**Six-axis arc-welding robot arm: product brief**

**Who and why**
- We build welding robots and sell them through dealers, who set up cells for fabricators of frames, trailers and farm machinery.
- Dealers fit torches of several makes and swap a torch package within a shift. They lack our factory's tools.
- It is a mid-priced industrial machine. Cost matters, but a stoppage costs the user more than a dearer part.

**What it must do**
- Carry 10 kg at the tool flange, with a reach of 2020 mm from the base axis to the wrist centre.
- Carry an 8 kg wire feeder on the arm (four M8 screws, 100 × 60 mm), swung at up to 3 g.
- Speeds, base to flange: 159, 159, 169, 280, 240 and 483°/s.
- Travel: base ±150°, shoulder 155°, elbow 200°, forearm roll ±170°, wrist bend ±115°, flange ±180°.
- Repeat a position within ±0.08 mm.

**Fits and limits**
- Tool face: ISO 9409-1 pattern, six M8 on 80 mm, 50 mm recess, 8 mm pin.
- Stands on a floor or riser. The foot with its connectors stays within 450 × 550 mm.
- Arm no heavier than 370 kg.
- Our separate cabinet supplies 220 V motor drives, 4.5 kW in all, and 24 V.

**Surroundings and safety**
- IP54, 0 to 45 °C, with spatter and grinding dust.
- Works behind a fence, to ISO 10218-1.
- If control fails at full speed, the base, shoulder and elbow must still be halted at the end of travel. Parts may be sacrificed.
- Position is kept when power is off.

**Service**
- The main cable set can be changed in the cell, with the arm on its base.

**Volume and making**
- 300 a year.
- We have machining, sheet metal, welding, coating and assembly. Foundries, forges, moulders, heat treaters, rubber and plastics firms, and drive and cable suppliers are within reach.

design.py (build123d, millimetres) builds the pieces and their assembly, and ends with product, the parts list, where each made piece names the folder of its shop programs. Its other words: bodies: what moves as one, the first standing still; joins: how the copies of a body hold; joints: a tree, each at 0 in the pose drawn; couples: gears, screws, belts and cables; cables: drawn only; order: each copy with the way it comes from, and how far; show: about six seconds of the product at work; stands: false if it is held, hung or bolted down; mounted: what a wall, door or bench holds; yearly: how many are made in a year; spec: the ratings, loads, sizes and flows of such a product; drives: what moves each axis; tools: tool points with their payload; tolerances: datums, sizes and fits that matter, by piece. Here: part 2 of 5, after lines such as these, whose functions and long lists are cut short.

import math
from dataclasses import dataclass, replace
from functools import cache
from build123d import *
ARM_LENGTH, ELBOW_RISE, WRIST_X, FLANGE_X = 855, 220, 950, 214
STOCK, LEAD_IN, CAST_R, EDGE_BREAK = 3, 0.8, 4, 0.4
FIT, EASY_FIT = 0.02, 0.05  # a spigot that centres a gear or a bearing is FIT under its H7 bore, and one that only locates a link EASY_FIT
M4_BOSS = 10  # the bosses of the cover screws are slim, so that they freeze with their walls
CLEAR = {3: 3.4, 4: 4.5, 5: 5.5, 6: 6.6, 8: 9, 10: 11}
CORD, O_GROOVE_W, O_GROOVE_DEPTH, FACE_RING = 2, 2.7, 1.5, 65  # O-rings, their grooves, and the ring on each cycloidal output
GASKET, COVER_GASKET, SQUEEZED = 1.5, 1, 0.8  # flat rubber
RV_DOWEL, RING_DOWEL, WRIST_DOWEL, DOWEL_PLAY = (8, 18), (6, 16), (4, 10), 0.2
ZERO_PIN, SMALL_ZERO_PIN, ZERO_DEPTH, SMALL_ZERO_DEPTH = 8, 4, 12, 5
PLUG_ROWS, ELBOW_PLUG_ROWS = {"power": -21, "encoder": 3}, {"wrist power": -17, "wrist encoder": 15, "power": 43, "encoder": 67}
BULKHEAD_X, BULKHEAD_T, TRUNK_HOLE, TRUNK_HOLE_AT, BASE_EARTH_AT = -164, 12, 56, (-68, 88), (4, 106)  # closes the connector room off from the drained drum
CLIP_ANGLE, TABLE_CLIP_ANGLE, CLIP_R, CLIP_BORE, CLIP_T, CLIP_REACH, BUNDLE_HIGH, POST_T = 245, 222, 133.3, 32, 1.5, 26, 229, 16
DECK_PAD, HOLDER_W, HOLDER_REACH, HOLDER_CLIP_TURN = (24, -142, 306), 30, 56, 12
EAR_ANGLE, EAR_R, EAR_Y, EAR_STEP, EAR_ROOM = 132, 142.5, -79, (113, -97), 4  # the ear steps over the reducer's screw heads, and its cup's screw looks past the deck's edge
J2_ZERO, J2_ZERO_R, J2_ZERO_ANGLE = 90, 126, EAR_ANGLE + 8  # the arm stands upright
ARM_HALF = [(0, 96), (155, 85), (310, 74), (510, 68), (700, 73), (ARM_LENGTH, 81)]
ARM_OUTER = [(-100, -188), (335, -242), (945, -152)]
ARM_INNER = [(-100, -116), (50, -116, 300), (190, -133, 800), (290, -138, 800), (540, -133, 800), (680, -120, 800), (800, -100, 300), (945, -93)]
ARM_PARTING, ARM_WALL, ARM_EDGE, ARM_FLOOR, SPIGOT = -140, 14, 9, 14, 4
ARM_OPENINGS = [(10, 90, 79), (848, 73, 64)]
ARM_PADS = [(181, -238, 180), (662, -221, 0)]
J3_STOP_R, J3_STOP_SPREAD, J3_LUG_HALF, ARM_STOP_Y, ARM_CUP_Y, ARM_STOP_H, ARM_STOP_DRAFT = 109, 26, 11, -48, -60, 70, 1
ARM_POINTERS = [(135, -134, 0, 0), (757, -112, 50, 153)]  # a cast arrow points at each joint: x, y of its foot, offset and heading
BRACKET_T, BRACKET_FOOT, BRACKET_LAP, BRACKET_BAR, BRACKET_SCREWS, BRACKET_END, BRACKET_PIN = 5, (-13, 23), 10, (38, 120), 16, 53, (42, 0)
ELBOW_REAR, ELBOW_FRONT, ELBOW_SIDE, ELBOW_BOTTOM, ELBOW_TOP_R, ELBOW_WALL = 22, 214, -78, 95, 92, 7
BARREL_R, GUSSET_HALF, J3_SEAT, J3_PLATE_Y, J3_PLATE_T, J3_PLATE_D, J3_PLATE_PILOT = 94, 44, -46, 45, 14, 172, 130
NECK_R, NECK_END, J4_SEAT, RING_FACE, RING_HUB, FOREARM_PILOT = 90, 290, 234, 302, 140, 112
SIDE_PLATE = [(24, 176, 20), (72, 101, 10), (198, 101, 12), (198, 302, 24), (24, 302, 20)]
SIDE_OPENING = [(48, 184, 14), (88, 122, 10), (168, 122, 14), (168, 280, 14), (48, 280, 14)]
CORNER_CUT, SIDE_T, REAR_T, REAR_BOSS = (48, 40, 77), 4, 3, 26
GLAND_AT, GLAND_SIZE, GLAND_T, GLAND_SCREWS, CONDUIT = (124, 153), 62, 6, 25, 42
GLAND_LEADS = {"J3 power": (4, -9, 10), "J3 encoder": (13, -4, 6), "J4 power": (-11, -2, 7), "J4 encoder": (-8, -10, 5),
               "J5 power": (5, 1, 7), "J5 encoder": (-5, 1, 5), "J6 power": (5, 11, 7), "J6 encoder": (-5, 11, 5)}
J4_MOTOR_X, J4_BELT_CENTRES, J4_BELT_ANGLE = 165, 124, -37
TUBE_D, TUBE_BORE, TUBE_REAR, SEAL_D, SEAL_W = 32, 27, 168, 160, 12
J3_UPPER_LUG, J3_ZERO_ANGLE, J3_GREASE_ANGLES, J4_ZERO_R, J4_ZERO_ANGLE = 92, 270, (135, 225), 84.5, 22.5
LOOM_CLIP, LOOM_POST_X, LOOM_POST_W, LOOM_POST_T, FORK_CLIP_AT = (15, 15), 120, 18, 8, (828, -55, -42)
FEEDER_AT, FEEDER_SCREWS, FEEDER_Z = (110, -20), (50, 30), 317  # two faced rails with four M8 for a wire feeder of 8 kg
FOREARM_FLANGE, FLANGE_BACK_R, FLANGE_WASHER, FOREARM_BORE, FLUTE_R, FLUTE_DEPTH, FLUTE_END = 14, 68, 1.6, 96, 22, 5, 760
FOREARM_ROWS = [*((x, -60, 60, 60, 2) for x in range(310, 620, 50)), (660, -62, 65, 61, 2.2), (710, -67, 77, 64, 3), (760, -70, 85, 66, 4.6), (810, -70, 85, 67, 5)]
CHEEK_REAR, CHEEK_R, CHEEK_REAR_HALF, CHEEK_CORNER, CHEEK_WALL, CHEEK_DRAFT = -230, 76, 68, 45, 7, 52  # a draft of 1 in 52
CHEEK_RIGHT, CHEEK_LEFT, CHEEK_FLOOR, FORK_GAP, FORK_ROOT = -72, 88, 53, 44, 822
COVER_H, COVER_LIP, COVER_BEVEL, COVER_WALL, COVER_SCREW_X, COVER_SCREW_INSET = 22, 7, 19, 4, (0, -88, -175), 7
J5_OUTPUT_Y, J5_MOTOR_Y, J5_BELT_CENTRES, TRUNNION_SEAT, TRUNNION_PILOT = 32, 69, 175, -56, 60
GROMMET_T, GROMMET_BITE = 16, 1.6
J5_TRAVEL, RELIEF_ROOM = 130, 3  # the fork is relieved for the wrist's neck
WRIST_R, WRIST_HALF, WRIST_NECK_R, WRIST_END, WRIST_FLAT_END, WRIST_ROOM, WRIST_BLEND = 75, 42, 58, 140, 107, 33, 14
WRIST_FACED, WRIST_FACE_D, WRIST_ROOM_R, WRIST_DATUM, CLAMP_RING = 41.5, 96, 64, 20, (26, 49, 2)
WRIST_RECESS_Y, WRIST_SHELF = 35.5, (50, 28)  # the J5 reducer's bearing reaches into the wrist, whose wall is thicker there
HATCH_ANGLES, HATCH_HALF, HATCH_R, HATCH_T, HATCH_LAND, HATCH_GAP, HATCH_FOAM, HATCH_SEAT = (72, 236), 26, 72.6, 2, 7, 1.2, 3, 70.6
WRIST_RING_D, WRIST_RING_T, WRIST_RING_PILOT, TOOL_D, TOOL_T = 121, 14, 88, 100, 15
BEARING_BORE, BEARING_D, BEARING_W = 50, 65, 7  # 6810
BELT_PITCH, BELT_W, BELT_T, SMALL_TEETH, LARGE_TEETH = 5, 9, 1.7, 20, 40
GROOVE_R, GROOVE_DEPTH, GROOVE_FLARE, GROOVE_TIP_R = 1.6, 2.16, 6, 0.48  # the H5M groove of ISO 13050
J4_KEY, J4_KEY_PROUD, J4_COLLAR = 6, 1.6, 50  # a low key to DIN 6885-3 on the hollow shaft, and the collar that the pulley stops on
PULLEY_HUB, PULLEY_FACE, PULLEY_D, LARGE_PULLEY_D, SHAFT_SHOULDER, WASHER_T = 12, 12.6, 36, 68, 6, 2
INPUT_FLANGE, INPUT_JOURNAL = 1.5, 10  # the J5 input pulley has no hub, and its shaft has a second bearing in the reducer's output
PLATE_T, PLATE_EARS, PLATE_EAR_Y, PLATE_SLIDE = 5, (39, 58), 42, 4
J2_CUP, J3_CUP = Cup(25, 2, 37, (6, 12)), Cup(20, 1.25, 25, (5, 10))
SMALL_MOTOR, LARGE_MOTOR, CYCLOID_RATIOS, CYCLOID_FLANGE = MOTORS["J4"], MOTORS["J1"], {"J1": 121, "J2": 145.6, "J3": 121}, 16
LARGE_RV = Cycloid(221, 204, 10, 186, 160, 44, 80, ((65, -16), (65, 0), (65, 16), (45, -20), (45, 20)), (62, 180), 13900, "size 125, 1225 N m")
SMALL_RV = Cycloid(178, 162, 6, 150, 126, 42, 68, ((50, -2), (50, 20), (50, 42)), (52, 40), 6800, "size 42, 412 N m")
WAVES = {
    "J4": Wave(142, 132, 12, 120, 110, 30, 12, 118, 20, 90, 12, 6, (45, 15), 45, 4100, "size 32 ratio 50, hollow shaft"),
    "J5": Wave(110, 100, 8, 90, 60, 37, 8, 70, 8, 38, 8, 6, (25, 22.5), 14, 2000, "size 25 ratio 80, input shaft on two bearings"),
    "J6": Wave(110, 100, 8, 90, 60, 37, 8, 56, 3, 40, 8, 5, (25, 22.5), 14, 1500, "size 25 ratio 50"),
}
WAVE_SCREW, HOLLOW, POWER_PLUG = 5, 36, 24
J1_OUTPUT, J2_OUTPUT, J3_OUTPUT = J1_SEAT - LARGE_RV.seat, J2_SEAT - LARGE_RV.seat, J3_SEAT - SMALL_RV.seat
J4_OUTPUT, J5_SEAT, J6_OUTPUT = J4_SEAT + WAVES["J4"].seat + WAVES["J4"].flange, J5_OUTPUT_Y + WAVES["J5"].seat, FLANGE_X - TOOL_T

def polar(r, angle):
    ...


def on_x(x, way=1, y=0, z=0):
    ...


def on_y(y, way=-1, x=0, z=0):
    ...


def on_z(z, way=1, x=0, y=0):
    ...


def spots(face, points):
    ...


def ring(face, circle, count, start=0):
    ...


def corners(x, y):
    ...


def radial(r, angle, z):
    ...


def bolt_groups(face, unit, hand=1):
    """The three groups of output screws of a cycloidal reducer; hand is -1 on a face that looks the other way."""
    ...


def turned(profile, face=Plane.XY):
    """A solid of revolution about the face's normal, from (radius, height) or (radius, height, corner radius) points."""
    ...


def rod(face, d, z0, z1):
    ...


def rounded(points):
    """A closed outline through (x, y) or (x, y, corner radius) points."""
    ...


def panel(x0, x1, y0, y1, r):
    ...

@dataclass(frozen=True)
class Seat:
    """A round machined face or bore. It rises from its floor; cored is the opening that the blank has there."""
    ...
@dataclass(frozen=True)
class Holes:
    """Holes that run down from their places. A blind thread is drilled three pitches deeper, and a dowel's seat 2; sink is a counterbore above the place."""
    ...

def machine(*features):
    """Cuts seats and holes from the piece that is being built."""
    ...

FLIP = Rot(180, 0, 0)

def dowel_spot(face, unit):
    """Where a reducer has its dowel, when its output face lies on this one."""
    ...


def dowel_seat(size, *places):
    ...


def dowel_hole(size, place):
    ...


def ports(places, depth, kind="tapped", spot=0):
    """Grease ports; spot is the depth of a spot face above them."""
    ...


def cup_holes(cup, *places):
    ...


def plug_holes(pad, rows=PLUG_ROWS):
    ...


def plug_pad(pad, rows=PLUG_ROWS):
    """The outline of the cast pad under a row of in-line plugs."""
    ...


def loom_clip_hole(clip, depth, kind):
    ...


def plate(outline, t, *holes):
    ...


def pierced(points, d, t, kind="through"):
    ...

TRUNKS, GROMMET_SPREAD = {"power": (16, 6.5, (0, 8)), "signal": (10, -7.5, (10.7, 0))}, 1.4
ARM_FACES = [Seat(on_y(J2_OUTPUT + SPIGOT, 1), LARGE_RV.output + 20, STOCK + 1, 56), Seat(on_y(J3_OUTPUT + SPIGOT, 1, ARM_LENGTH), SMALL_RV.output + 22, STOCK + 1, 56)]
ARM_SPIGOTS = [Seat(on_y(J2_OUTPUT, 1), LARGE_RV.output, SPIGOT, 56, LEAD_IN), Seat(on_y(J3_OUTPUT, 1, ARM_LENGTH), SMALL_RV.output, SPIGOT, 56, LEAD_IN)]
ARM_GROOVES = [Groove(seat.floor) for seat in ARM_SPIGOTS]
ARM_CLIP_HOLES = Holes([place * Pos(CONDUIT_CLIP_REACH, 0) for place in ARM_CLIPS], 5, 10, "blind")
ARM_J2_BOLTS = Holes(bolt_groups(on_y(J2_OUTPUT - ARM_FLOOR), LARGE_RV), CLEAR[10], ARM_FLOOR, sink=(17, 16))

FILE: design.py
ARM_J3_BOLTS = Holes(bolt_groups(on_y(J3_OUTPUT - ARM_FLOOR, x=ARM_LENGTH), SMALL_RV), CLEAR[10], ARM_FLOOR, sink=(17, 16))
ARM_GREASE = ports([on_y(y - ARM_FLOOR - 1, x=x, z=z).location for x, y in ((0, J2_OUTPUT), (ARM_LENGTH, J3_OUTPUT)) for z in (-14, 14)], ARM_FLOOR - 1, spot=2)
ARM_BRACKETS = [on_y(y, x=x).location * Rot(0, 0, turn) for x, y, turn in ARM_PADS]
ARM_BRACKET_HOLES = Holes([place * Pos(0, y) for place in ARM_BRACKETS for y in (-BRACKET_SCREWS, BRACKET_SCREWS)], 5, 9, "blind")
ARM_CUP_HOLES = cup_holes(J3_CUP, *(on_y(ARM_CUP_Y, 1, ARM_LENGTH).location * Rot(0, 0, 180 - side * J3_STOP_SPREAD) * Pos(J3_STOP_R, side * (J3_LUG_HALF + J3_CUP.height)) * Rot(side * (90 - ARM_STOP_DRAFT), 0, 0)
                                    for side in (1, -1)))
ARM_DOWELS = dowel_seat(RV_DOWEL, *(dowel_spot(seat.floor, unit) for seat, unit in zip(ARM_SPIGOTS, (LARGE_RV, SMALL_RV))))
ARM_J2_ZERO = Holes([on_y(EAR_Y).location * Pos(*polar(J2_ZERO_R, J2_ZERO_ANGLE)) * FLIP], ZERO_PIN, EAR_Y - ARM_PARTING, "reamed")
ARM_J3_ZERO = Holes([on_y(ARM_STOP_Y, 1, ARM_LENGTH - J3_STOP_R).location], ZERO_PIN, ZERO_DEPTH, "dowel")


def arm_plan(y, inset):
    """The upper arm's outline seen along its axes."""
    (_, r0), (_, r1), lean = ARM_HALF[0], ARM_HALF[-1], 3
    edges = [Edge.make_three_point_arc(polar(r0 - inset, 90 - lean), (inset - r0, 0), polar(r0 - inset, lean - 90)),
             Edge.make_three_point_arc((ARM_LENGTH, r1 - inset), (ARM_LENGTH + r1 - inset, 0), (ARM_LENGTH, inset - r1))]
    for side in (1, -1):
        points = [polar(r0 - inset, side * (90 - lean)), *((x, side * (half - inset)) for x, half in ARM_HALF[1:])]
        edges.append(Edge.make_spline([Vector(p) for p in points], [Vector(polar(1, -side * lean)), Vector(1, 0)]))
    return on_y(y) * Face(Wire(edges))


def arm_side(wall=0):
    """The upper arm's outline seen from the front, less a wall, drawn right through."""
    outer, inner = [(x, y + wall) for x, y in ARM_OUTER], [(x, y - wall, *r) for x, y, *r in ARM_INNER]
    bow = Face(Wire([Edge.make_three_point_arc(*outer), *Wire.make_polygon([outer[-1], (outer[-1][0], 0), (outer[0][0], 0), outer[0]], close=False).edges()]))
    return Solid.extrude(on_z(-120) * (bow & rounded([*inner, (inner[-1][0], -300), (inner[0][0], -300)])).face(), (0, 0, 240))


def arm_rim(part, side):
    """The edges round the outer (-1) or the inner (1) face."""
    return [edge for edge in part.faces().filter_by(lambda f: side * f.normal_at().Y > 0.8).edges() if edge.geom_type != GeomType.LINE or abs((edge % 0).Z) < 0.99]


@cache
def upper_arm_body():
    """The upper arm as cast, solid, with 1.1 degrees of draft from its parting."""
    draft = 110 * math.tan(math.radians(1.1))
    with BuildPart() as ear:
        extrude(on_y(ARM_PARTING).location * Rot(0, 0, EAR_ANGLE) * rounded([(80, -0.7), (EAR_R, -0.7, 2), (EAR_R - 4, 30, 8), (83, 56, 2), (66, 44)]), amount=EAR_Y - ARM_PARTING, dir=(0, 1, 0), taper=1.1)
        r, step = EAR_STEP
        add(turned([(0, J2_OUTPUT - 6), (95, J2_OUTPUT - 6), (96, step), (r, step), (r + 0.5, EAR_Y + 1), (0, EAR_Y + 1)], on_y(0, 1)), mode=Mode.SUBTRACT)
    with BuildPart() as part:
        loft([arm_plan(ARM_PARTING - 110, draft), arm_plan(ARM_PARTING, 0), arm_plan(ARM_PARTING + 110, draft)], ruled=True)
        add(arm_side(), mode=Mode.INTERSECT)
        fillet(arm_rim(part, -1), ARM_EDGE)
        fillet(arm_rim(part, 1), CAST_R)
        for seat in ARM_FACES:
            add(turned([(0, -22), (seat.d / 2 - 1.5, -22), (seat.d / 2 - 3, STOCK), (0, STOCK)], seat.floor))
        for place in ARM_BRACKETS:
            extrude(place * Pos(0, 0, -10) * panel(-16, 16, -26, 26, 5), amount=10, taper=4)
        root = on_y(ARM_STOP_Y - ARM_STOP_H, 1, ARM_LENGTH)
        lean = (ARM_CUP_Y - root.origin.Y) * math.tan(math.radians(ARM_STOP_DRAFT))
        flank = [Vector(r, J3_LUG_HALF + J3_CUP.height - lean).rotate(Axis.Z, 180 - J3_STOP_SPREAD) for r in (J3_STOP_R - 16, J3_STOP_R + 20)]
        extrude(root * rounded([*((p.X, p.Y, CAST_R) for p in flank), *((p.X, -p.Y, CAST_R) for p in flank[::-1])]), amount=ARM_STOP_H, taper=ARM_STOP_DRAFT)
        loft([root * panel(-152, -86, -40, 40, 10), root.offset(34) * panel(-136, -98, -26, 26, CAST_R)])  # the boss's flared foot
        for x, y, offset, heading in ARM_POINTERS:
            extrude(on_y(y, 1, x).location * Pos(0, offset) * Rot(0, 0, heading) * rounded([(-14, 0, 3), (14, -13, 3), (14, 13, 3)]), amount=15, taper=4)
        add(ear.part)
    return part.part


@cache
def upper_arm_rooms():
    """The hollow between the two openings with two bosses for conduit clamps, and the grease pocket in each joint face."""
    j2, j3 = J2_OUTPUT - ARM_FLOOR - 2, J3_OUTPUT - ARM_FLOOR - 2
    with BuildPart() as room:
        extrude(arm_plan(-80, ARM_WALL), amount=170)
        add(arm_side(ARM_WALL), mode=Mode.INTERSECT)
        fillet(arm_rim(room, -1) + arm_rim(room, 1), CAST_R)
        for (x, a, b), axis, floor, r in zip(ARM_OPENINGS, (0, ARM_LENGTH), (j2, j3), (76, 61)):
            with BuildSketch(on_y(floor - 22, x=x)):
                Ellipse(a, b)
            extrude(amount=floor + 228)
            add(turned([(0, 0), (r, 0, 2), (r, 26), (0, 26)], on_y(floor, x=axis)))
        for place in ARM_CLIP_HOLES.places:
            add(turned([(0, 0), (7, 0), (8.5, -36), (0, -36)], Plane(place)), mode=Mode.SUBTRACT)
    return [room.part, *(turned([(0, -5), (27, -5, 3), (29, 14), (0, 14)], seat.floor) for seat in ARM_SPIGOTS)]


def make_upper_arm():
    with BuildPart() as part:
        add(upper_arm_body())
        add(upper_arm_rooms(), mode=Mode.SUBTRACT)
        machine(*ARM_FACES, *ARM_SPIGOTS, *ARM_GROOVES, ARM_J2_BOLTS, ARM_J3_BOLTS, ARM_GREASE, ARM_CLIP_HOLES, ARM_BRACKET_HOLES, ARM_CUP_HOLES,
                ARM_DOWELS, ARM_J2_ZERO, ARM_J3_ZERO)
    return part.part


BRACKET_END_HOLES = pierced([(0, -BRACKET_END), (0, BRACKET_END)], 4, BRACKET_T, "tapped")


def make_conduit_holder():
    """A strip on the deck that holds the conduit's clamp out beyond the rim."""
    screws = [(0, -BRACKET_SCREWS), (0, BRACKET_SCREWS), (0, -HOLDER_REACH)]
    return plate(panel(-HOLDER_W / 2, HOLDER_W / 2, -HOLDER_REACH - 10, BRACKET_SCREWS + 10, 3), BRACKET_T, pierced(screws, CLEAR[5], BRACKET_T))


def make_bracket_foot():
    (start, half), end = BRACKET_FOOT, BRACKET_PIN[0] - BRACKET_BAR[0] / 2 + BRACKET_LAP
    return plate(panel(start, end, -half, half, 2), BRACKET_T, pierced([(0, -BRACKET_SCREWS), (0, BRACKET_SCREWS)], CLEAR[5], BRACKET_T))


def make_bracket_bar():
    """Lap welded on its foot; it carries a swivel pin or an eye for the clamp of the welding cable."""
    w, length = BRACKET_BAR
    return plate(panel(-w / 2, w / 2, -length / 2, length / 2, 2), BRACKET_T, pierced([(0, 0)], CLEAR[8], BRACKET_T), BRACKET_END_HOLES)


# ---------------------------------------------------------------- Elbow
def at_j4(x, way=1):
    return on_x(x, way, z=ELBOW_RISE)


def ear_spots():
    return [(x, side * PLATE_EAR_Y) for x in PLATE_EARS for side in (1, -1)]


J4_MOTOR_Y, J4_MOTOR_Z = polar(J4_BELT_CENTRES, J4_BELT_ANGLE)[0], ELBOW_RISE + polar(J4_BELT_CENTRES, J4_BELT_ANGLE)[1]
J4_MOTOR_AT = on_x(J4_MOTOR_X, 1, J4_MOTOR_Y, J4_MOTOR_Z).location * Rot(0, 0, 180 + J4_BELT_ANGLE)
J3_FACE = Seat(on_y(J3_SEAT), SMALL_RV.d + 6, STOCK + 1, SMALL_RV.pilot - 10)
J3_BORE = Seat(on_y(J3_SEAT + 28), SMALL_RV.pilot, 28, SMALL_RV.pilot - 2 * STOCK, LEAD_IN)
J3_CASE_HOLES = Holes(ring(on_y(J3_SEAT), SMALL_RV.circle, 16, 5), 6, 17, "blind")
J3_PLATE_FACE = Seat(on_y(J3_PLATE_Y, 1), SMALL_RV.d + 6, STOCK + 1, J3_PLATE_PILOT - 10)
J3_PLATE_BORE = Seat(on_y(J3_PLATE_Y - 23, 1), J3_PLATE_PILOT, 23, J3_PLATE_PILOT - 2 * STOCK, 1)
J3_PLATE_SCREWS = [polar(77, a + d) for a in range(0, 360, 90) for d in (-16, 16)]
J3_PLATE_HOLES = Holes(spots(on_y(J3_PLATE_Y, 1), J3_PLATE_SCREWS), 6, 14, "blind")
NECK_FACE = Seat(at_j4(NECK_END), 2 * NECK_R + 4, STOCK + 1, 136)
NECK_SEAL_BORE = Seat(at_j4(NECK_END - SEAL_W - 1), SEAL_D, SEAL_W + 1, 140, LEAD_IN)
NECK_BORE = Seat(at_j4(J4_SEAT), WAVES["J4"].d + 4, NECK_END - SEAL_W - 1 - J4_SEAT, 108)
J4_BORE = Seat(at_j4(J4_SEAT - 24), WAVES["J4"].pilot, 24, WAVES["J4"].pilot - 2 * STOCK, LEAD_IN)
J4_CASE_HOLES = Holes(ring(at_j4(J4_SEAT), WAVES["J4"].circle, WAVES["J4"].count, 15), WAVE_SCREW, 12, "blind")
ELBOW_CLAMP_HOLES = Holes(ring(at_j4(J4_SEAT), WAVES["J4"].circle, 3), CLEAR[6], 30)  # hold the casting on the mill; the reducer's flange covers them
J4_PLATE_HOLES = Holes([J4_MOTOR_AT * Pos(x, y, PLATE_T) * Rot(180, 0, 0) for x, y in ear_spots()], 5, 13, "blind")
PLATE_PAD = panel(-17, 17, -6, 6, 5)
J4_PLATE_PADS = [J4_MOTOR_AT * Pos(sum(PLATE_EARS) / 2, side * PLATE_EAR_Y, PLATE_T) * Rot(180, 0, 0) for side in (1, -1)]
NECK_GREASE = Holes([at_j4(262).location * radial(NECK_R, angle, 0) for angle in (172, 202, 250)], 8, 18, "tapped")
SIDE_SCREWS = [(182, 111), (182, 190), (182, 291), (37, 290), (37, 190), (82, 111)]
ELBOW_SIDE_HOLES = Holes(spots(on_y(ELBOW_SIDE), SIDE_SCREWS), 5, 9, "blind")
REAR_SCREWS = [(-68, 206), (-68, 272), (0, 303), (68, 271), (120, 190), (143, 133), (123, 109), (76, 104), (14, 104), (-47, 134)]
ELBOW_REAR_HOLES = Holes([on_x(ELBOW_REAR, -1, y, z).location for y, z in REAR_SCREWS], 4, 9, "blind")
ELBOW_LUGS = [(*polar(108, 21), 21), (*polar(106, 54), 54)]
ELBOW_LUG_Y = -72
ELBOW_PIN_HOLES = Holes([on_y(ELBOW_LUG_Y, x=x, z=z).location for x, z, _ in ELBOW_LUGS], 6, 10, "blind")
J3_GREASE = ports([on_y(4).location * radial(BARREL_R, angle, 0) for angle in J3_GREASE_ANGLES], BARREL_R - J3_BORE.cored / 2 + 0.5)  # outlet and vent on the motor's side of the reducer
ELBOW_J3_ZERO = Holes(spots(on_y(-GUSSET_HALF), [polar(J3_STOP_R, J3_ZERO_ANGLE)]), ZERO_PIN, GUSSET_HALF, "reamed")
ELBOW_J4_ZERO = Holes(spots(at_j4(NECK_END), [polar(J4_ZERO_R, J4_ZERO_ANGLE)]), SMALL_ZERO_PIN, SMALL_ZERO_DEPTH, "dowel")
FEEDER_HOLES = Holes(spots(on_z(FEEDER_Z, 1, *FEEDER_AT), corners(*FEEDER_SCREWS)), 8, 14, "blind")
FEEDER_RAILS, FEEDER_ENDS = [FEEDER_AT[0] + side * FEEDER_SCREWS[0] for side in (1, -1)], [FEEDER_AT[1] + side * (FEEDER_SCREWS[1] + 13) for side in (1, -1)]
J4_PLUG_PAD = Plane((ELBOW_REAR + REAR_BOSS - 12, -30, ELBOW_RISE + 4), x_dir=(0, 0, 1), z_dir=(-1, 0, 0))
ELBOW_PLUG_HOLES, LOOM_POST_Y = plug_holes(J4_PLUG_PAD, ELBOW_PLUG_ROWS), LOOM_CLIP[0] / 2 + CLIP_T
ELBOW_CLIP = on_y(LOOM_POST_Y, x=LOOM_POST_X, z=ELBOW_RISE).location * Rot(0, 0, 90)
ELBOW_CLIP_HOLE = loom_clip_hole(ELBOW_CLIP, LOOM_POST_T + 1, "tapped")

BRANCH_AT, BRANCH_D, BRANCH_HOLE, BRANCH_LEADS = (130, -4), 30, 34, {"power": -5, "encoder": 7}  # the J3 leads leave through the floor of the box
SLOT_AT = Plane((146, 0, 13), x_dir=(0.65, 0, 0.76), z_dir=(0.76, 0, -0.65))


def elbow_section(inset, right):
    """The elbow box across the forearm: round over the J4 axis, with a lobe for the J4 motor."""
    top, bottom = ELBOW_RISE + ELBOW_TOP_R - inset, ELBOW_BOTTOM + inset
    return rounded([(right, bottom + 1.6, 8), (0, bottom - 0.2, 300), (191 - 1.85 * inset, bottom + 3.4 - 0.1 * inset, 47 - inset), (50.5 - 0.55 * inset, top + 1, ELBOW_TOP_R - inset), (right, top - 1.6, 9)])


def gusset_outline(inset):
    """The J3 barrel and the web that carries the box, seen along the axis."""
    r, top = BARREL_R - inset, ELBOW_BOTTOM + 12 + 2 * inset
    low, high, front = polar(r, -41), polar(r, 100), ELBOW_FRONT - 2 - 1.4 * inset
    return Face(Wire([Edge.make_three_point_arc(high, (-r, 0), low), *Wire.make_polygon([low, (front, ELBOW_BOTTOM + 3), (front, top), (ELBOW_REAR + 8, top), (ELBOW_REAR + 8, high[1]), high], close=False).edges()]))


def elbow_corner(inset):
    """What the box lacks at its lower rear corner, on the side of the upper arm."""
    x, y, z = CORNER_CUT
    face = Plane((ELBOW_REAR + x, ELBOW_SIDE, ELBOW_BOTTOM), z_dir=(-1 / x, -1 / y, -1 / z))
    return rod(face, 400, -inset, 60)


@cache
def elbow_body():
    """The elbow housing as cast, solid: box, neck, web, barrel, stop lugs, zero ear and feeder rails."""
    with BuildPart() as part:
        extrude(on_x(ELBOW_REAR - STOCK) * elbow_section(0, ELBOW_SIDE - STOCK), amount=ELBOW_FRONT - ELBOW_REAR + STOCK)
        fillet(part.faces().sort_by(Axis.X)[-1].edges(), 7)
        add(elbow_corner(0), mode=Mode.SUBTRACT)
        # The neck is waisted, so that the face mill clears it at the side cover
        neck = [(0, ELBOW_FRONT - 10), (74, ELBOW_FRONT - 10), (74, ELBOW_FRONT + 6, 8), (NECK_R, ELBOW_FRONT + 26, 25), (NECK_R, NECK_END + STOCK), (0, NECK_END + STOCK)]
        revolve(at_j4(0).location * (Plane.XZ * rounded(neck)), Axis((0, 0, ELBOW_RISE), (1, 0, 0)))
        steps = [(-GUSSET_HALF, 5), (4 - GUSSET_HALF, 1), (0, 0), (GUSSET_HALF - 4, 1), (GUSSET_HALF, 5)]
        loft([on_y(y) * gusset_outline(inset) for y, inset in steps], ruled=True)
        for seat in (J3_FACE, J3_PLATE_FACE):  # each face runs out on a cast bevel
            add(turned([(0, -20), (SMALL_RV.d / 2 + 1.5, -20), (SMALL_RV.d / 2 + 1.2, -1), (SMALL_RV.d / 2 + 0.2 - STOCK, STOCK), (0, STOCK)], seat.floor))
        root, half = 8 - GUSSET_HALF, J3_LUG_HALF + 1
        for x, z, angle in ELBOW_LUGS:
            extrude(on_y(root, x=x, z=z).location * Rot(0, 0, angle) * panel(-12, 14, -half, half, 3), amount=root - ELBOW_LUG_Y, taper=2)
        extrude(on_y(root).location * Rot(0, 0, J3_UPPER_LUG) * panel(J3_STOP_R - 14, J3_STOP_R + 16, -half - 2, half, 3), amount=root - ELBOW_LUG_Y, taper=2)
        extrude(on_y(0).location * Rot(0, 0, J3_UPPER_LUG) * rounded([(80, -half - 2), (127, -half - 2, CAST_R), (127, half + 2, 6), (80, 38)]), amount=GUSSET_HALF, taper=1.5)
        (_, _, first), (_, _, last) = ELBOW_LUGS
        rib = Rot(0, first, 0).inverse() * rounded([(97, root), (111, root), (109.5, ELBOW_LUG_Y + 3, 2), (98.5, ELBOW_LUG_Y + 3, 2)])
        revolve(rib, Axis((0, 0, 0), (0, -1, 0)), last - first)
        extrude(on_y(0).location * Rot(0, 0, J3_ZERO_ANGLE) * rounded([(80, -22), (J3_STOP_R + 11, -10, 9), (J3_STOP_R + 11, 10, 9), (80, 22)]), amount=GUSSET_HALF, taper=1.5)
        add(rod(on_x(ELBOW_FRONT, 1, ELBOW_SIDE + 8, SIDE_SCREWS[1][1]), 14, -14, 28))
        for x in FEEDER_RAILS:
            for end in FEEDER_ENDS:
                extrude(on_y(0, math.copysign(1, end), x, FEEDER_Z - 8) * panel(-13, 13, -11, 11, 2), amount=abs(end), taper=1)
    return part.part


@cache
def elbow_rooms():
    """The motor room with its two openings, the web's cable way, the neck, and the J3 gear room."""
    with BuildPart() as way:
        extrude(Plane.XZ * gusset_outline(9), amount=GUSSET_HALF - 9, both=True)
        add(rod(on_y(0), 2 * BARREL_R - 6, -60, 60), mode=Mode.SUBTRACT)
        split(bisect_by=on_x(50))
        split(bisect_by=on_z(ELBOW_BOTTOM - 1, -1))
        fillet(way.faces().filter_by(Plane.XZ).edges(), CAST_R)
        for x, z, _ in ELBOW_LUGS:  # a pad backs each stop lug
            add(turned([(0, 22), (22, 22), (28, GUSSET_HALF), (0, GUSSET_HALF)], on_y(0, x=x, z=z)), mode=Mode.SUBTRACT)
        add(rod(on_z(ELBOW_BOTTOM, x=BRANCH_AT[0], y=BRANCH_AT[1]), BRANCH_HOLE, -20, 20))
    with BuildPart() as room:
        extrude(on_x(ELBOW_REAR - 15) * elbow_section(ELBOW_WALL, ELBOW_SIDE + 14), amount=ELBOW_FRONT - ELBOW_REAR + 6)
        fillet(room.faces().sort_by(Axis.X)[-1].edges(), CAST_R)
        add(elbow_corner(ELBOW_WALL + 1), mode=Mode.SUBTRACT)
        for y, z in REAR_SCREWS:
            add(rod(on_x(ELBOW_REAR, 1, y, z), M4_BOSS, -20, REAR_BOSS), mode=Mode.SUBTRACT)
        for pad in J4_PLATE_PADS:
            extrude(pad * PLATE_PAD, amount=-50, mode=Mode.SUBTRACT)
        for place in FEEDER_HOLES.places:
            add(turned([(0, 0), (11, 0), (10, -24, 3), (0, -24)], Plane(place)), mode=Mode.SUBTRACT)
        for shift in (0, -12):  # a tab from the side wall
            extrude(Pos(0, shift, 0) * plug_pad(J4_PLUG_PAD, ELBOW_PLUG_ROWS), amount=-12, mode=Mode.SUBTRACT)
        post = [(LOOM_POST_Y, -8, 3), (LOOM_POST_Y + LOOM_POST_T, -8, 3), (LOOM_POST_Y + LOOM_POST_T + 2, ELBOW_TOP_R), (LOOM_POST_Y, ELBOW_TOP_R)]
        extrude(at_j4(LOOM_POST_X) * rounded(post), amount=LOOM_POST_W / 2, both=True, mode=Mode.SUBTRACT)
        add(way.part)
        extrude(on_y(ELBOW_SIDE + 20) * rounded(SIDE_OPENING), amount=36)
        with BuildSketch(SLOT_AT):
            SlotOverall(124, 36)
        extrude(amount=22, both=True)
        r = WAVES["J4"].pilot / 2 - STOCK
        add(turned([(0, 190), (r + 6, 190), (r + 6, J4_SEAT - 26), (r, J4_SEAT - 22), (r, J4_SEAT + STOCK), (70, J4_SEAT + STOCK), (70, NECK_END + 15), (0, NECK_END + 15)], at_j4(0)))
    r, s = SMALL_RV.pilot / 2 - STOCK, J3_PLATE_PILOT / 2 - STOCK
    return [room.part, turned([(0, J3_SEAT - 15), (r, J3_SEAT - 15), (r, J3_PLATE_Y - 28), (s, J3_PLATE_Y - 18), (s, J3_PLATE_Y + 15), (0, J3_PLATE_Y + 15)], on_y(0, 1))]


def make_elbow_housing():
    with BuildPart() as part:
        add(elbow_body())
        add(elbow_rooms(), mode=Mode.SUBTRACT)
        extrude(on_y(ELBOW_SIDE) * rounded([(0, ELBOW_BOTTOM), (ELBOW_FRONT, ELBOW_BOTTOM), (ELBOW_FRONT, 320), (0, 320)]), amount=STOCK + 1, mode=Mode.SUBTRACT)
        extrude(on_x(ELBOW_REAR) * rounded([(-90, ELBOW_BOTTOM - 0.5), (160, ELBOW_BOTTOM - 0.5), (160, 320), (-90, 320)]), amount=-STOCK - 1, mode=Mode.SUBTRACT)
        split(bisect_by=on_z(FEEDER_Z), keep=Keep.BOTTOM)
        machine(J3_FACE, J3_BORE, J3_CASE_HOLES, J3_PLATE_FACE, J3_PLATE_BORE, J3_PLATE_HOLES, NECK_FACE, NECK_SEAL_BORE, NECK_BORE, J4_BORE, J4_CASE_HOLES,
                ELBOW_CLAMP_HOLES, J4_PLATE_HOLES, NECK_GREASE, ELBOW_SIDE_HOLES, ELBOW_REAR_HOLES, ELBOW_PIN_HOLES, J3_GREASE, ELBOW_J3_ZERO, ELBOW_J4_ZERO, FEEDER_HOLES,
                ELBOW_PLUG_HOLES, ELBOW_CLIP_HOLE)
    return part.part


GLAND_SPOTS = [(GLAND_AT[0] + x, GLAND_AT[1] + y) for x, y in corners(GLAND_SCREWS, GLAND_SCREWS)]
SIDE_GLAND_HOLES = pierced(GLAND_SPOTS, 4, SIDE_T, "tapped")


def make_elbow_side_cover():
    return plate(rounded(SIDE_PLATE), SIDE_T, pierced(SIDE_SCREWS, CLEAR[5], SIDE_T), pierced([GLAND_AT], CONDUIT + 2, SIDE_T), SIDE_GLAND_HOLES)


def make_elbow_side_gasket():
    return plate(rounded(SIDE_PLATE) - rounded(SIDE_OPENING), COVER_GASKET, pierced(SIDE_SCREWS, CLEAR[5], COVER_GASKET))


def rear_outline(inset, right, cut):
    """The rear face of the elbow box, less its cut corner."""
    _, y, z = CORNER_CUT
    return elbow_section(inset, right) - rounded([(ELBOW_SIDE, ELBOW_BOTTOM), (ELBOW_SIDE + y + cut, ELBOW_BOTTOM), (ELBOW_SIDE, ELBOW_BOTTOM + z + 2 * cut)])


def gasket(outside, inside, screws):
    """A rubber frame with an eye round each M4 screw."""
    with BuildSketch() as window:
        add(inside)
        with Locations(*screws):
            Circle(6, mode=Mode.SUBTRACT)
    return plate(outside - window.sketch, COVER_GASKET, pierced(screws, CLEAR[4], COVER_GASKET))


def make_elbow_rear_cover():
    return plate(rear_outline(1.5, ELBOW_SIDE + 1.5, 1), REAR_T, pierced(REAR_SCREWS, CLEAR[4], REAR_T))


def make_elbow_rear_gasket():
    return gasket(rear_outline(1.5, ELBOW_SIDE + 1.5, 1), rear_outline(ELBOW_WALL, ELBOW_SIDE + 14, 11), REAR_SCREWS)


def grommet(hole, leads):
    """A rubber plug that is squeezed into a cored hole, and so grips its leads. The fitter slits it to lay them in; the slits are left out"""
    with BuildPart() as part:
        with BuildSketch():
            Circle(hole / 2 + GROMMET_BITE)
        extrude(amount=GROMMET_T)
        machine(*leads)
    return part.part


TRUNK_GROMMET_HOLES = [pierced([(side * GROMMET_SPREAD * x, side * GROMMET_SPREAD * y) for side in (1, -1)], d, GROMMET_T) for d, _, (x, y) in TRUNKS.values()]


def make_trunk_grommet():
    return grommet(TRUNK_HOLE, TRUNK_GROMMET_HOLES)


FLOOR_GROMMET_HOLES = [pierced([(x, 0)], GLAND_LEADS[f"J3 {lead}"][2], GROMMET_T) for lead, x in BRANCH_LEADS.items()]


def make_floor_grommet():
    return grommet(BRANCH_HOLE, FLOOR_GROMMET_HOLES)


def revolved(profile, *holes):
    """A turned piece about z, with its holes."""
    with BuildPart() as part:
        with BuildSketch(Plane.XZ):
            add(rounded(profile))
        revolve(axis=Axis.Z)
        machine(*holes)
    return part.part


def broken(profile, edge=0.5):
    """A turned outline with every outside corner chamfered."""
    out, area = [], sum(a[0] * b[1] - b[0] * a[1] for a, b in zip(profile, profile[1:] + profile[:1]))
    for before, here, after in zip(profile[-1:] + profile, profile, profile[1:] + profile[:1]):
        back, on = (Vector(before) - Vector(here)).normalized(), (Vector(after) - Vector(here)).normalized()
        outside = on.cross(back).Z * area > 0 and here[0] > 0 and abs(on.dot(back)) < 0.01
        out += [(here[0] + edge * way.X, here[1] + edge * way.Y) for way in (back, on)] if outside else [here]
    return out


J3_PLATE_PROFILE = broken([(LARGE_MOTOR.pilot / 2, -9), (J3_PLATE_PILOT / 2 - FIT / 2, -9), (J3_PLATE_PILOT / 2 - FIT / 2, 0), (J3_PLATE_D / 2, 0), (J3_PLATE_D / 2, J3_PLATE_T), (LARGE_MOTOR.pilot / 2, J3_PLATE_T)], LEAD_IN)
J3_PLATE_BOLTS = Holes(spots(on_z(J3_PLATE_T - 6.5), J3_PLATE_SCREWS), CLEAR[6], J3_PLATE_T - 6.5, sink=(11, 6.5))
J3_MOTOR_HOLES = Holes(ring(on_z(J3_PLATE_T), LARGE_MOTOR.circle, 4, 45), 8, J3_PLATE_T, "tapped")


J3_PLATE_GROOVE = (J3_PLATE_PILOT - 2 * O_GROOVE_DEPTH, -6)  # root diameter and start


def make_j3_motor_flange():
    root, z = J3_PLATE_GROOVE
    with BuildPart() as part:
        add(revolved(J3_PLATE_PROFILE, J3_PLATE_BOLTS, J3_MOTOR_HOLES))
        add(turned([(root / 2, z), (J3_PLATE_PILOT / 2, z), (J3_PLATE_PILOT / 2, z + O_GROOVE_W), (root / 2, z + O_GROOVE_W)]), mode=Mode.SUBTRACT)
    return part.part


RING_T, RING_RIM = RING_FACE - J4_OUTPUT, NECK_END + 1 - J4_OUTPUT
RING_PROFILE = broken([(TUBE_D / 2, 0), (WAVES["J4"].output / 2, 0), (WAVES["J4"].output / 2, -3), (RING_HUB / 2, -3), (RING_HUB / 2, RING_RIM), (NECK_R, RING_RIM), (NECK_R, RING_T),
                       (FOREARM_PILOT / 2, RING_T), (FOREARM_PILOT / 2, RING_T - SPIGOT - 1), (TUBE_D / 2, RING_T - SPIGOT - 1)], LEAD_IN)
RING_BOLTS = Holes(ring(on_z(14), WAVES["J4"].bolt_circle, WAVES["J4"].bolts), CLEAR[6], 14, sink=(11, RING_T - SPIGOT - 15))
FOREARM_CIRCLE, FOREARM_DOWEL_AT = 154, polar(63, 22.5)
RING_REDUCER_DOWEL = dowel_seat(RING_DOWEL, dowel_spot(Plane.XY, WAVES["J4"]) * FLIP)
RING_FOREARM_DOWEL = dowel_seat(RING_DOWEL, Pos(*FOREARM_DOWEL_AT, RING_T))
RING_ZERO = Holes(spots(on_z(RING_T), [polar(J4_ZERO_R, J4_ZERO_ANGLE)]), SMALL_ZERO_PIN, RING_T - RING_RIM, "reamed")
RING_HOLES = Holes(ring(on_z(RING_T), FOREARM_CIRCLE, 8), 8, RING_T - RING_RIM, "tapped")


def make_j4_output_ring():
    return revolved(RING_PROFILE, RING_BOLTS, RING_HOLES, RING_REDUCER_DOWEL, RING_FOREARM_DOWEL, RING_ZERO)


TUBE_SEAT = RING_FACE - SPIGOT - 1 - TUBE_REAR
TUBE_PROFILE = broken([(TUBE_BORE / 2, 0), (TUBE_D / 2 - 0.5, 0), (TUBE_D / 2 - 0.5, TUBE_SEAT - 22), (TUBE_D / 2 - 0.03, TUBE_SEAT - 20), (TUBE_D / 2 - 0.03, TUBE_SEAT),
                       (19, TUBE_SEAT), (19, TUBE_SEAT + 3), (TUBE_BORE / 2, TUBE_SEAT + 3)])


def make_j4_cable_tube():
    """Keeps the wrist's leads off the fast hollow shaft; set in the output ring with retaining compound."""
    return revolved(TUBE_PROFILE)


# ---------------------------------------------------------------- Belt drives
def tip_radius(teeth):
    return round(teeth * BELT_PITCH / math.pi / 2 - 0.57, 2)


def pulley_profile(teeth, bore, d):
    return broken([(bore / 2, 0), (d / 2, 0), (d / 2, PULLEY_HUB), (tip_radius(teeth), PULLEY_HUB), (tip_radius(teeth), PULLEY_HUB + PULLEY_FACE), (bore / 2, PULLEY_HUB + PULLEY_FACE)], 0.4)


def groove_flank(teeth, inset=0):
    """One side of a groove that opens toward +x, or the path of a cutter of radius inset along it:
    the bottom, both ends of the flank, and the middle and end of the tip's radius."""
    tip, along, across = tip_radius(teeth), Vector(polar(1, GROOVE_FLARE)), Vector(polar(1, GROOVE_FLARE + 90))
    centre = Vector(tip - GROOVE_DEPTH + GROOVE_R, 0)
    foot = centre + across * (GROOVE_R + GROOVE_TIP_R)
    rise = math.sqrt((tip - GROOVE_TIP_R) ** 2 - foot.dot(across) ** 2) - foot.dot(along)
    corner = foot + along * rise
    ways = [-across, (corner.normalized() - across).normalized(), corner.normalized()]
    return [centre - Vector(GROOVE_R - inset, 0), centre + across * (GROOVE_R - inset), *(corner + way * (GROOVE_TIP_R + inset) for way in ways)]


def pulley(teeth, bore, d, key, key_to):
    """An HTD 5M pulley with a keyway; its hub is its flange."""
    bottom, low, high, middle, land = groove_flank(teeth)
    with BuildPart() as part:
        add(revolved(pulley_profile(teeth, bore, d)))
        with BuildSketch(on_z(PULLEY_HUB), mode=Mode.PRIVATE) as groove:
            with BuildLine():
                Line(low, high)
                ThreePointArc(high, middle, land)
                Polyline(land, land * 1.05, (land.X * 1.05, 0))
                mirror(about=Plane.XZ)
                ThreePointArc(low, bottom, (low.X, -low.Y))
            make_face()
        extrude([place * groove.sketch.face() for place in PolarLocations(0, teeth).locations], amount=PULLEY_FACE, dir=(0, 0, 1), mode=Mode.SUBTRACT)
        Box(key_to, key, 60, align=(Align.MIN, Align.CENTER, Align.CENTER), mode=Mode.SUBTRACT)
    return part.part


KEYWAY_TO = 9.3  # DIN 6885, 5 x 5 key on a 14 mm shaft
J4_KEYWAY_TO = WAVES["J4"].shaft / 2 + J4_KEY_PROUD + 0.2


def make_small_pulley():
    return pulley(SMALL_TEETH, SMALL_MOTOR.shaft, PULLEY_D, SMALL_MOTOR.key, KEYWAY_TO)


INPUT_SHOULDER = PULLEY_HUB - INPUT_FLANGE


def make_input_pulley():
    """A small pulley with its hub faced back to a flange, so that the J5 belt runs close to the reducer's bearing."""
    with BuildPart() as part:
        add(make_small_pulley())
        split(bisect_by=on_z(INPUT_SHOULDER))
    return part.part


PULLEY_SET_HOLES = Holes([radial(LARGE_PULLEY_D / 2, angle, PULLEY_HUB / 2) for angle in (135, 225)], 5, 13, "tapped")


def make_large_pulley():
    """The key drives it; the set screws hold it against the shaft's collar."""
    with BuildPart() as part:
        add(pulley(LARGE_TEETH, WAVES["J4"].shaft, LARGE_PULLEY_D, J4_KEY, J4_KEYWAY_TO))
        machine(PULLEY_SET_HOLES)
    return part.part


def make_pulley_washer():
    """Holds a small pulley on its shaft, and is its second flange."""
    with BuildPart() as part:
        with BuildSketch():
            Circle(PULLEY_D / 2)
            Circle(CLEAR[5] / 2, mode=Mode.SUBTRACT)
        extrude(amount=WASHER_T)
    return part.part


PLATE_MOTOR_HOLES = Holes(ring(on_z(PLATE_T), SMALL_MOTOR.circle, 4, 45), 5, PLATE_T, "tapped")
PLATE_BORE = Seat(on_z(0), SMALL_MOTOR.pilot, PLATE_T, SMALL_MOTOR.pilot - 0.8)


def motor_plate_blank():
    x0, x1, y = PLATE_EARS[0] - 9, PLATE_EARS[1] + 9, PLATE_EAR_Y + 7
    with BuildPart() as part:
        with BuildSketch():
            add(rounded([(-32, -32, 13), (x0, -32, 2), (x0, -y, 5), (x1, -y, 5), (x1, y, 5), (x0, y, 5), (x0, 32, 2), (-32, 32, 13)]))
            with Locations(*ear_spots()):
                SlotOverall(CLEAR[5] + PLATE_SLIDE, CLEAR[5], mode=Mode.SUBTRACT)
            Circle(PLATE_BORE.cored / 2, mode=Mode.SUBTRACT)
        extrude(amount=PLATE_T)
    return part.part


def make_motor_plate():
    """Carries a wrist motor, and slides on four slots to tension its belt."""
    with BuildPart() as part:
        add(motor_plate_blank())
        machine(PLATE_BORE, PLATE_MOTOR_HOLES)
    return part.part


# ---------------------------------------------------------------- Forearm
def at_wrist(y, way=-1):
    return on_y(y, way, WRIST_X)


def cheek_outline(inset=0):
    """A cheek of the fork and its cover, about the wrist axis."""
    lean = math.degrees(math.atan2(CHEEK_R - CHEEK_REAR_HALF, -CHEEK_REAR))
    r, rear, half = CHEEK_R - inset, CHEEK_REAR + inset, CHEEK_REAR_HALF - inset * 0.96
    top, bottom = polar(r, 90 + lean), polar(r, -90 - lean)
    face = Face(Wire([Edge.make_three_point_arc(bottom, (r, 0), top), *Wire.make_polygon([top, (rear, half), (rear, -half), bottom], close=False).edges()]))
    return face.fillet_2d(CHEEK_CORNER - inset, face.vertices().group_by(Axis.X)[0])


COVER_SCREWS = [(x, side * round(CHEEK_R - COVER_SCREW_INSET - 1.5 + x * (CHEEK_R - CHEEK_REAR_HALF) / -CHEEK_REAR, 1)) for x in COVER_SCREW_X for side in (1, -1)]
J5_MOTOR_AT = on_y(J5_MOTOR_Y, 1, WRIST_X - J5_BELT_CENTRES).location
FOREARM_BOLTS = Holes(ring(on_x(RING_FACE + FOREARM_FLANGE), FOREARM_CIRCLE, 8), CLEAR[8], FOREARM_FLANGE)
FOREARM_COVER_HOLES = [Holes(spots(at_wrist(y, way), COVER_SCREWS), 4, 11, "blind") for y, way in ((CHEEK_LEFT, 1), (CHEEK_RIGHT, -1))]
J5_FACE = Seat(at_wrist(J5_SEAT, 1), WAVES["J5"].d + 4, STOCK + 1, WAVES["J5"].body - 10)
J5_BORE = Seat(at_wrist(FORK_GAP - 1, 1), WAVES["J5"].body, J5_SEAT - FORK_GAP + 1, WAVES["J5"].body - 2 * STOCK, LEAD_IN)
J5_CASE_HOLES = Holes(ring(at_wrist(J5_SEAT, 1), WAVES["J5"].circle, WAVES["J5"].count, 22.5), WAVE_SCREW, 14, "blind")
J5_PLATE_HOLES = Holes([J5_MOTOR_AT * Pos(x, y) for x, y in ear_spots()], 5, 13, "blind")
J5_PLATE_PADS = [J5_MOTOR_AT * Pos(sum(PLATE_EARS) / 2, side * PLATE_EAR_Y) for side in (1, -1)]
TRUNNION_D, TRUNNION_CIRCLE, TRUNNION_T = 86, 74, 6
TRUNNION_FACE = Seat(at_wrist(TRUNNION_SEAT), TRUNNION_D + 8, STOCK + 1, TRUNNION_PILOT - 10)
TRUNNION_BORE = Seat(at_wrist(1 - FORK_GAP), TRUNNION_PILOT, 1 - FORK_GAP - TRUNNION_SEAT, TRUNNION_PILOT - 2 * STOCK, LEAD_IN)
TRUNNION_HOLES = Holes(ring(at_wrist(TRUNNION_SEAT), TRUNNION_CIRCLE, 6, 30), 4, -FORK_GAP - TRUNNION_SEAT + 1, "tapped")
FOREARM_DOWEL_HOLE = dowel_hole(RING_DOWEL, on_x(RING_FACE).location * Pos(*FOREARM_DOWEL_AT) * FLIP)
FOREARM_J4_ZERO = Holes([on_x(RING_FACE).location * Pos(*polar(J4_ZERO_R, J4_ZERO_ANGLE)) * FLIP], SMALL_ZERO_PIN, FOREARM_FLANGE, "reamed")
FOREARM_J5_ZERO = Holes([on_z(CHEEK_R - 1, 1, WRIST_X, FORK_GAP + 6).location], SMALL_ZERO_PIN, SMALL_ZERO_DEPTH, "pin")
J5_PLUG_PAD = Plane((FORK_ROOT + 34, -CHEEK_FLOOR - 5, 0), x_dir=(0, 0, 1), z_dir=(0, -1, 0))
FORK_CLIP = Plane(FORK_CLIP_AT, x_dir=(0, 0, 1), z_dir=(0, -1, 0)).location
FORK_CLIP_HOLE = loom_clip_hole(FORK_CLIP, 10, "blind")


def tube_section(x, y0, y1, half, fullness):
    points = []
    for k in range(24):
        c, s = polar(1, 15 * k)
        r = (abs(c) ** fullness + abs(s) ** fullness) ** (-1 / fullness)
        points.append(Vector(x, r * c * (y1 if c > 0 else -y0), r * s * half))
    return Face(Wire([Edge.make_spline(points, periodic=True, parameters=list(range(25)))]))


def fork_reliefs(wall=0):
    """The room that the wrist's neck and ring take at both ends of the J5 travel, with a wall round it."""
    r, start = WRIST_RING_D / 2 + RELIEF_ROOM + wall, WRIST_FLAT_END - RELIEF_ROOM - 1.4 * wall
    flare = rounded([(start - 20, 20 - FORK_GAP), (start + 40, -40 - FORK_GAP), (260, -40 - FORK_GAP), (260, 40 + FORK_GAP), (start + 40, 40 + FORK_GAP), (start - 20, FORK_GAP - 20)])
    neck = rod(on_x(0), 2 * r, start - 30, 250) & Solid.extrude(Pos(0, 0, -90) * flare, (0, 0, 180))
    return [Pos(WRIST_X, 0, 0) * Rot(0, side * J5_TRAVEL, 0) * neck for side in (1, -1)]

@cache
def forearm_body():
    """The forearm as cast, solid: flange, fluted tube and fork."""
    r, face, relief = FOREARM_ROWS[0][3], RING_FACE + FOREARM_FLANGE + 2, RING_FACE + FOREARM_FLANGE - 0.5
    with BuildPart() as part:
        loft([tube_section(*row) for row in FOREARM_ROWS])
        flange = [(0, RING_FACE - SPIGOT - 2), (FOREARM_PILOT / 2 + STOCK, RING_FACE - SPIGOT - 2), (FOREARM_PILOT / 2 + STOCK, RING_FACE - 2), (NECK_R, RING_FACE - 2),
                  (NECK_R, face), (FLANGE_BACK_R + 4, face), (FLANGE_BACK_R, relief), (r + 2, relief, 6), (r - 2, relief + 29), (0, relief + 29)]  # the back face runs out on a cast bevel
        flute = Plane.XY * rounded([(face + 4, 0), (FLUTE_END + 40, 0), (FLUTE_END - 90, FLUTE_R, 300), (face + 4, FLUTE_R, FLUTE_R - 2)])
        for angle in (45, 135, 225, 315):
            add(Solid.revolve(flute, 360, Axis.X).moved(Pos(0, *polar(r + FLUTE_R - FLUTE_DEPTH, angle))), mode=Mode.SUBTRACT)
        revolve(on_x(0).location * (Plane.XZ * rounded(flange)), Axis.X)
        loft([at_wrist(y) * cheek_outline(abs(y) / CHEEK_DRAFT) for y in (CHEEK_RIGHT - 2, 0, CHEEK_LEFT + 2)], ruled=True)
        extrude(panel(FORK_ROOT, WRIST_X + 150, -FORK_GAP, FORK_GAP, 20), amount=100, both=True, mode=Mode.SUBTRACT)
        add(fork_reliefs(), mode=Mode.SUBTRACT)
    return part.part


@cache
def forearm_rooms():
    """The tube's bore, the motor room at the fork's root, and the trays of both cheeks."""
    with BuildPart() as room:
        extrude(at_wrist(CHEEK_LEFT + 14) * cheek_outline(CHEEK_WALL + 1.5), amount=CHEEK_LEFT - CHEEK_RIGHT + 28)
        extrude(panel(FORK_ROOT - 8, WRIST_X + 150, -CHEEK_FLOOR, CHEEK_FLOOR, 26), amount=100, both=True, mode=Mode.SUBTRACT)
        fillet(room.edges().filter_by(lambda e: abs(e.center().Y) < CHEEK_FLOOR + 1 and e.bounding_box().min.X > FORK_ROOT - 9 and e.bounding_box().size.Z < 160
                                      and not (e.geom_type == GeomType.LINE and e.bounding_box().size.Z > 100)), CAST_R - 1)
        add(fork_reliefs(CHEEK_WALL), mode=Mode.SUBTRACT)
        for x, z in COVER_SCREWS:
            for way, end in ((1, CHEEK_LEFT), (-1, -CHEEK_RIGHT)):
                add(rod(on_y(0, way, WRIST_X + x, z), M4_BOSS, 50, end + 20), mode=Mode.SUBTRACT)
        add([rod(J5_FACE.floor, J5_FACE.d + 4, -20, STOCK), rod(TRUNNION_FACE.floor, TRUNNION_D + 4, -10, STOCK)], mode=Mode.SUBTRACT)
        for pad in J5_PLATE_PADS:
            extrude(pad * PLATE_PAD, amount=-22, mode=Mode.SUBTRACT)
        extrude(plug_pad(J5_PLUG_PAD), amount=-10, mode=Mode.SUBTRACT)
        extrude(FORK_CLIP * panel(-8, LOOM_CLIP[1] + 8, -9, 9, CAST_R), amount=-20, mode=Mode.SUBTRACT)
        add(rod(on_x(0), FOREARM_BORE, RING_FACE - 20, WRIST_X + CHEEK_REAR + 40))
        add([rod(J5_BORE.floor, J5_BORE.cored, -5, 30), rod(TRUNNION_BORE.floor, TRUNNION_BORE.cored, -5, 25)])
    return [room.part]


FOREARM_SPIGOT = [(0, -10), (0, -SPIGOT), (FOREARM_PILOT / 2 - EASY_FIT / 2 - LEAD_IN, -SPIGOT), (FOREARM_PILOT / 2 - EASY_FIT / 2, LEAD_IN - SPIGOT), (FOREARM_PILOT / 2 - EASY_FIT / 2, 0), (NECK_R + 5, 0), (NECK_R + 5, -10)]


def make_forearm():
    with BuildPart() as part:
        add(forearm_body())
        add(forearm_rooms(), mode=Mode.SUBTRACT)
        add(turned(FOREARM_SPIGOT, on_x(RING_FACE)), mode=Mode.SUBTRACT)
        add(turned([(FLANGE_BACK_R, 0), (NECK_R + 5, 0), (NECK_R + 5, 10), (FLANGE_BACK_R, 10)], on_x(RING_FACE + FOREARM_FLANGE)), mode=Mode.SUBTRACT)
        for y, way in ((CHEEK_LEFT, 1), (CHEEK_RIGHT, -1)):
            extrude(at_wrist(y, way) * cheek_outline(-5), amount=5, mode=Mode.SUBTRACT)
        machine(FOREARM_BOLTS, *FOREARM_COVER_HOLES, J5_FACE, J5_BORE, J5_CASE_HOLES, J5_PLATE_HOLES, TRUNNION_FACE, TRUNNION_BORE, TRUNNION_HOLES,
                FOREARM_DOWEL_HOLE, FOREARM_J4_ZERO, FOREARM_J5_ZERO, plug_holes(J5_PLUG_PAD), FORK_CLIP_HOLE)
    return part.part


COVER_BOLTS = Holes(spots(on_z(COVER_LIP), COVER_SCREWS), CLEAR[4], COVER_LIP, sink=(8, 12))


@cache
def side_cover_body():
    """The cover as cast, solid: a bevelled lid with stock on its rim."""
    with BuildPart() as part:
        loft([on_z(z) * cheek_outline(inset) for z, inset in ((-2, 1.4), (COVER_LIP, 1.8), (COVER_H, COVER_BEVEL + 1))], ruled=True)
        fillet(part.edges().filter_by(lambda e: e.bounding_box().size.Z < 0.1 and e.center().Z > 1), 6)
    return part.part


@cache
def side_cover_rooms():
    """The cover's hollow, between six screw bosses."""
    with BuildPart() as room:
        loft([on_z(z) * cheek_outline(inset) for z, inset in ((-2, COVER_WALL + 1.5), (COVER_LIP - 2, COVER_WALL + 2), (COVER_H - COVER_WALL, COVER_BEVEL + 3))], ruled=True)
        for x, y in COVER_SCREWS:
            add(turned([(0, -6), (6.5, -6), (7.5, COVER_H), (0, COVER_H)], on_z(0, x=x, y=y)), mode=Mode.SUBTRACT)
    return [room.part]


def make_side_cover():
    with BuildPart() as part:
        add(side_cover_body())
        add(side_cover_rooms(), mode=Mode.SUBTRACT)
        split(bisect_by=Plane.XY)
        machine(COVER_BOLTS)
    return part.part


def make_side_cover_gasket():
    return gasket(cheek_outline(1.8), cheek_outline(CHEEK_WALL + 0.5), COVER_SCREWS)


TRUNNION_STEP = -TRUNNION_SEAT - WRIST_HALF - 1  # the bearing floats on the pin; the J5 reducer alone locates the wrist along its axis
JOURNAL, TRUNNION_WAY, TRUNNION_END = BEARING_BORE - FIT, 36, TRUNNION_STEP + BEARING_W + 2
TRUNNION_PROFILE = broken([(TRUNNION_WAY / 2, -TRUNNION_T), (TRUNNION_D / 2, -TRUNNION_T), (TRUNNION_D / 2, 0), (TRUNNION_PILOT / 2 - FIT / 2, 0), (TRUNNION_PILOT / 2 - FIT / 2, TRUNNION_STEP - 1.5),
                           (27, TRUNNION_STEP - 1.5), (27, TRUNNION_STEP), (JOURNAL / 2, TRUNNION_STEP), (JOURNAL / 2, TRUNNION_END), (TRUNNION_WAY / 2, TRUNNION_END)])
TRUNNION_BOLTS = Holes(ring(on_z(-TRUNNION_T, -1), TRUNNION_CIRCLE, 6, 30), CLEAR[4], TRUNNION_T)


def make_wrist_trunnion():
    """The hollow pin that carries the wrist in the right cheek; the J6 leads pass through it."""
    return revolved(TRUNNION_PROFILE, TRUNNION_BOLTS)


# ---------------------------------------------------------------- Wrist
WRIST_FLOOR = J5_OUTPUT_Y - 12
WRIST_FACE = Seat(on_x(WRIST_END), 2 * WRIST_NECK_R + 4, STOCK + 1, 60)
WRIST_BORE = Seat(on_x(WRIST_END - 5), WRIST_RING_PILOT, 5, 64, LEAD_IN)
WRIST_RING_HOLES = Holes(ring(on_x(WRIST_END), WAVES["J6"].circle, WAVES["J6"].count, 22.5), WAVE_SCREW, 11, "blind")
WRIST_CHEEKS = [Seat(on_y(side * WRIST_FACED, side), WRIST_FACE_D, STOCK, cored) for side, cored in ((1, 0), (-1, BEARING_D - 8))]
WRIST_RECESS = Seat(on_y(WRIST_RECESS_Y, 1), WAVES["J5"].body, WRIST_FACED - WRIST_RECESS_Y)
WRIST_SPIGOT = Seat(on_y(J5_OUTPUT_Y, 1), WAVES["J5"].output, WRIST_RECESS_Y - J5_OUTPUT_Y, 0, LEAD_IN)
WRIST_CLAMP_SEAT = Seat(on_y(WRIST_FLOOR), CLAMP_RING[1] + 3, STOCK)
WRIST_BOLTS = Holes(ring(WRIST_CLAMP_SEAT.floor, WAVES["J5"].bolt_circle, WAVES["J5"].bolts), CLEAR[6], J5_OUTPUT_Y - WRIST_FLOOR)
WRIST_BEARING_SEAT = Seat(on_y(BEARING_W - WRIST_HALF), BEARING_D + FIT, BEARING_W - WRIST_HALF + WRIST_FACED, BEARING_D - 6, 0.5)
# Bored in line with the bearing's seat; the reducer's seat is set up from it
WRIST_DATUM_BORE = Holes([WRIST_CLAMP_SEAT.floor.location], WRIST_DATUM, J5_OUTPUT_Y - WRIST_FLOOR, "reamed")
WRIST_J5_DOWEL = dowel_seat(WRIST_DOWEL, dowel_spot(on_y(J5_OUTPUT_Y), WAVES["J5"]) * FLIP)
WRIST_J5_ZERO = Holes([on_z(WRIST_R - 1, 1, 0, WRIST_HALF - 6).location], SMALL_ZERO_PIN, SMALL_ZERO_DEPTH, "pin")
J6_PLUG_PAD = on_z(8 - WRIST_ROOM_R)
HATCH_SCREWS = [(angle, side * (HATCH_HALF - HATCH_LAND / 2)) for angle in (HATCH_ANGLES[0] + 5, sum(HATCH_ANGLES) / 2, HATCH_ANGLES[1] - 5) for side in (1, -1)]
WRIST_HATCH_HOLES = Holes([on_y(0).location * radial(HATCH_SEAT, angle, z) for angle, z in HATCH_SCREWS], 3, HATCH_SEAT - WRIST_ROOM_R + 0.5, "tapped")


def hatch_sector(inset, r0, r1):
    """What lies between two radii under the wrist's cover, less an inset at its sides and twice that at its ends."""
    turn, half = math.degrees(max(inset, 2 * inset) / HATCH_R), HATCH_HALF - inset
    section = Plane.XZ.rotated((0, 0, HATCH_ANGLES[0] + turn)) * rounded([(r0, -half), (r1, -half), (r1, half), (r0, half)])
    return Solid.revolve(section, HATCH_ANGLES[1] - HATCH_ANGLES[0] - 2 * turn, Axis.Z)
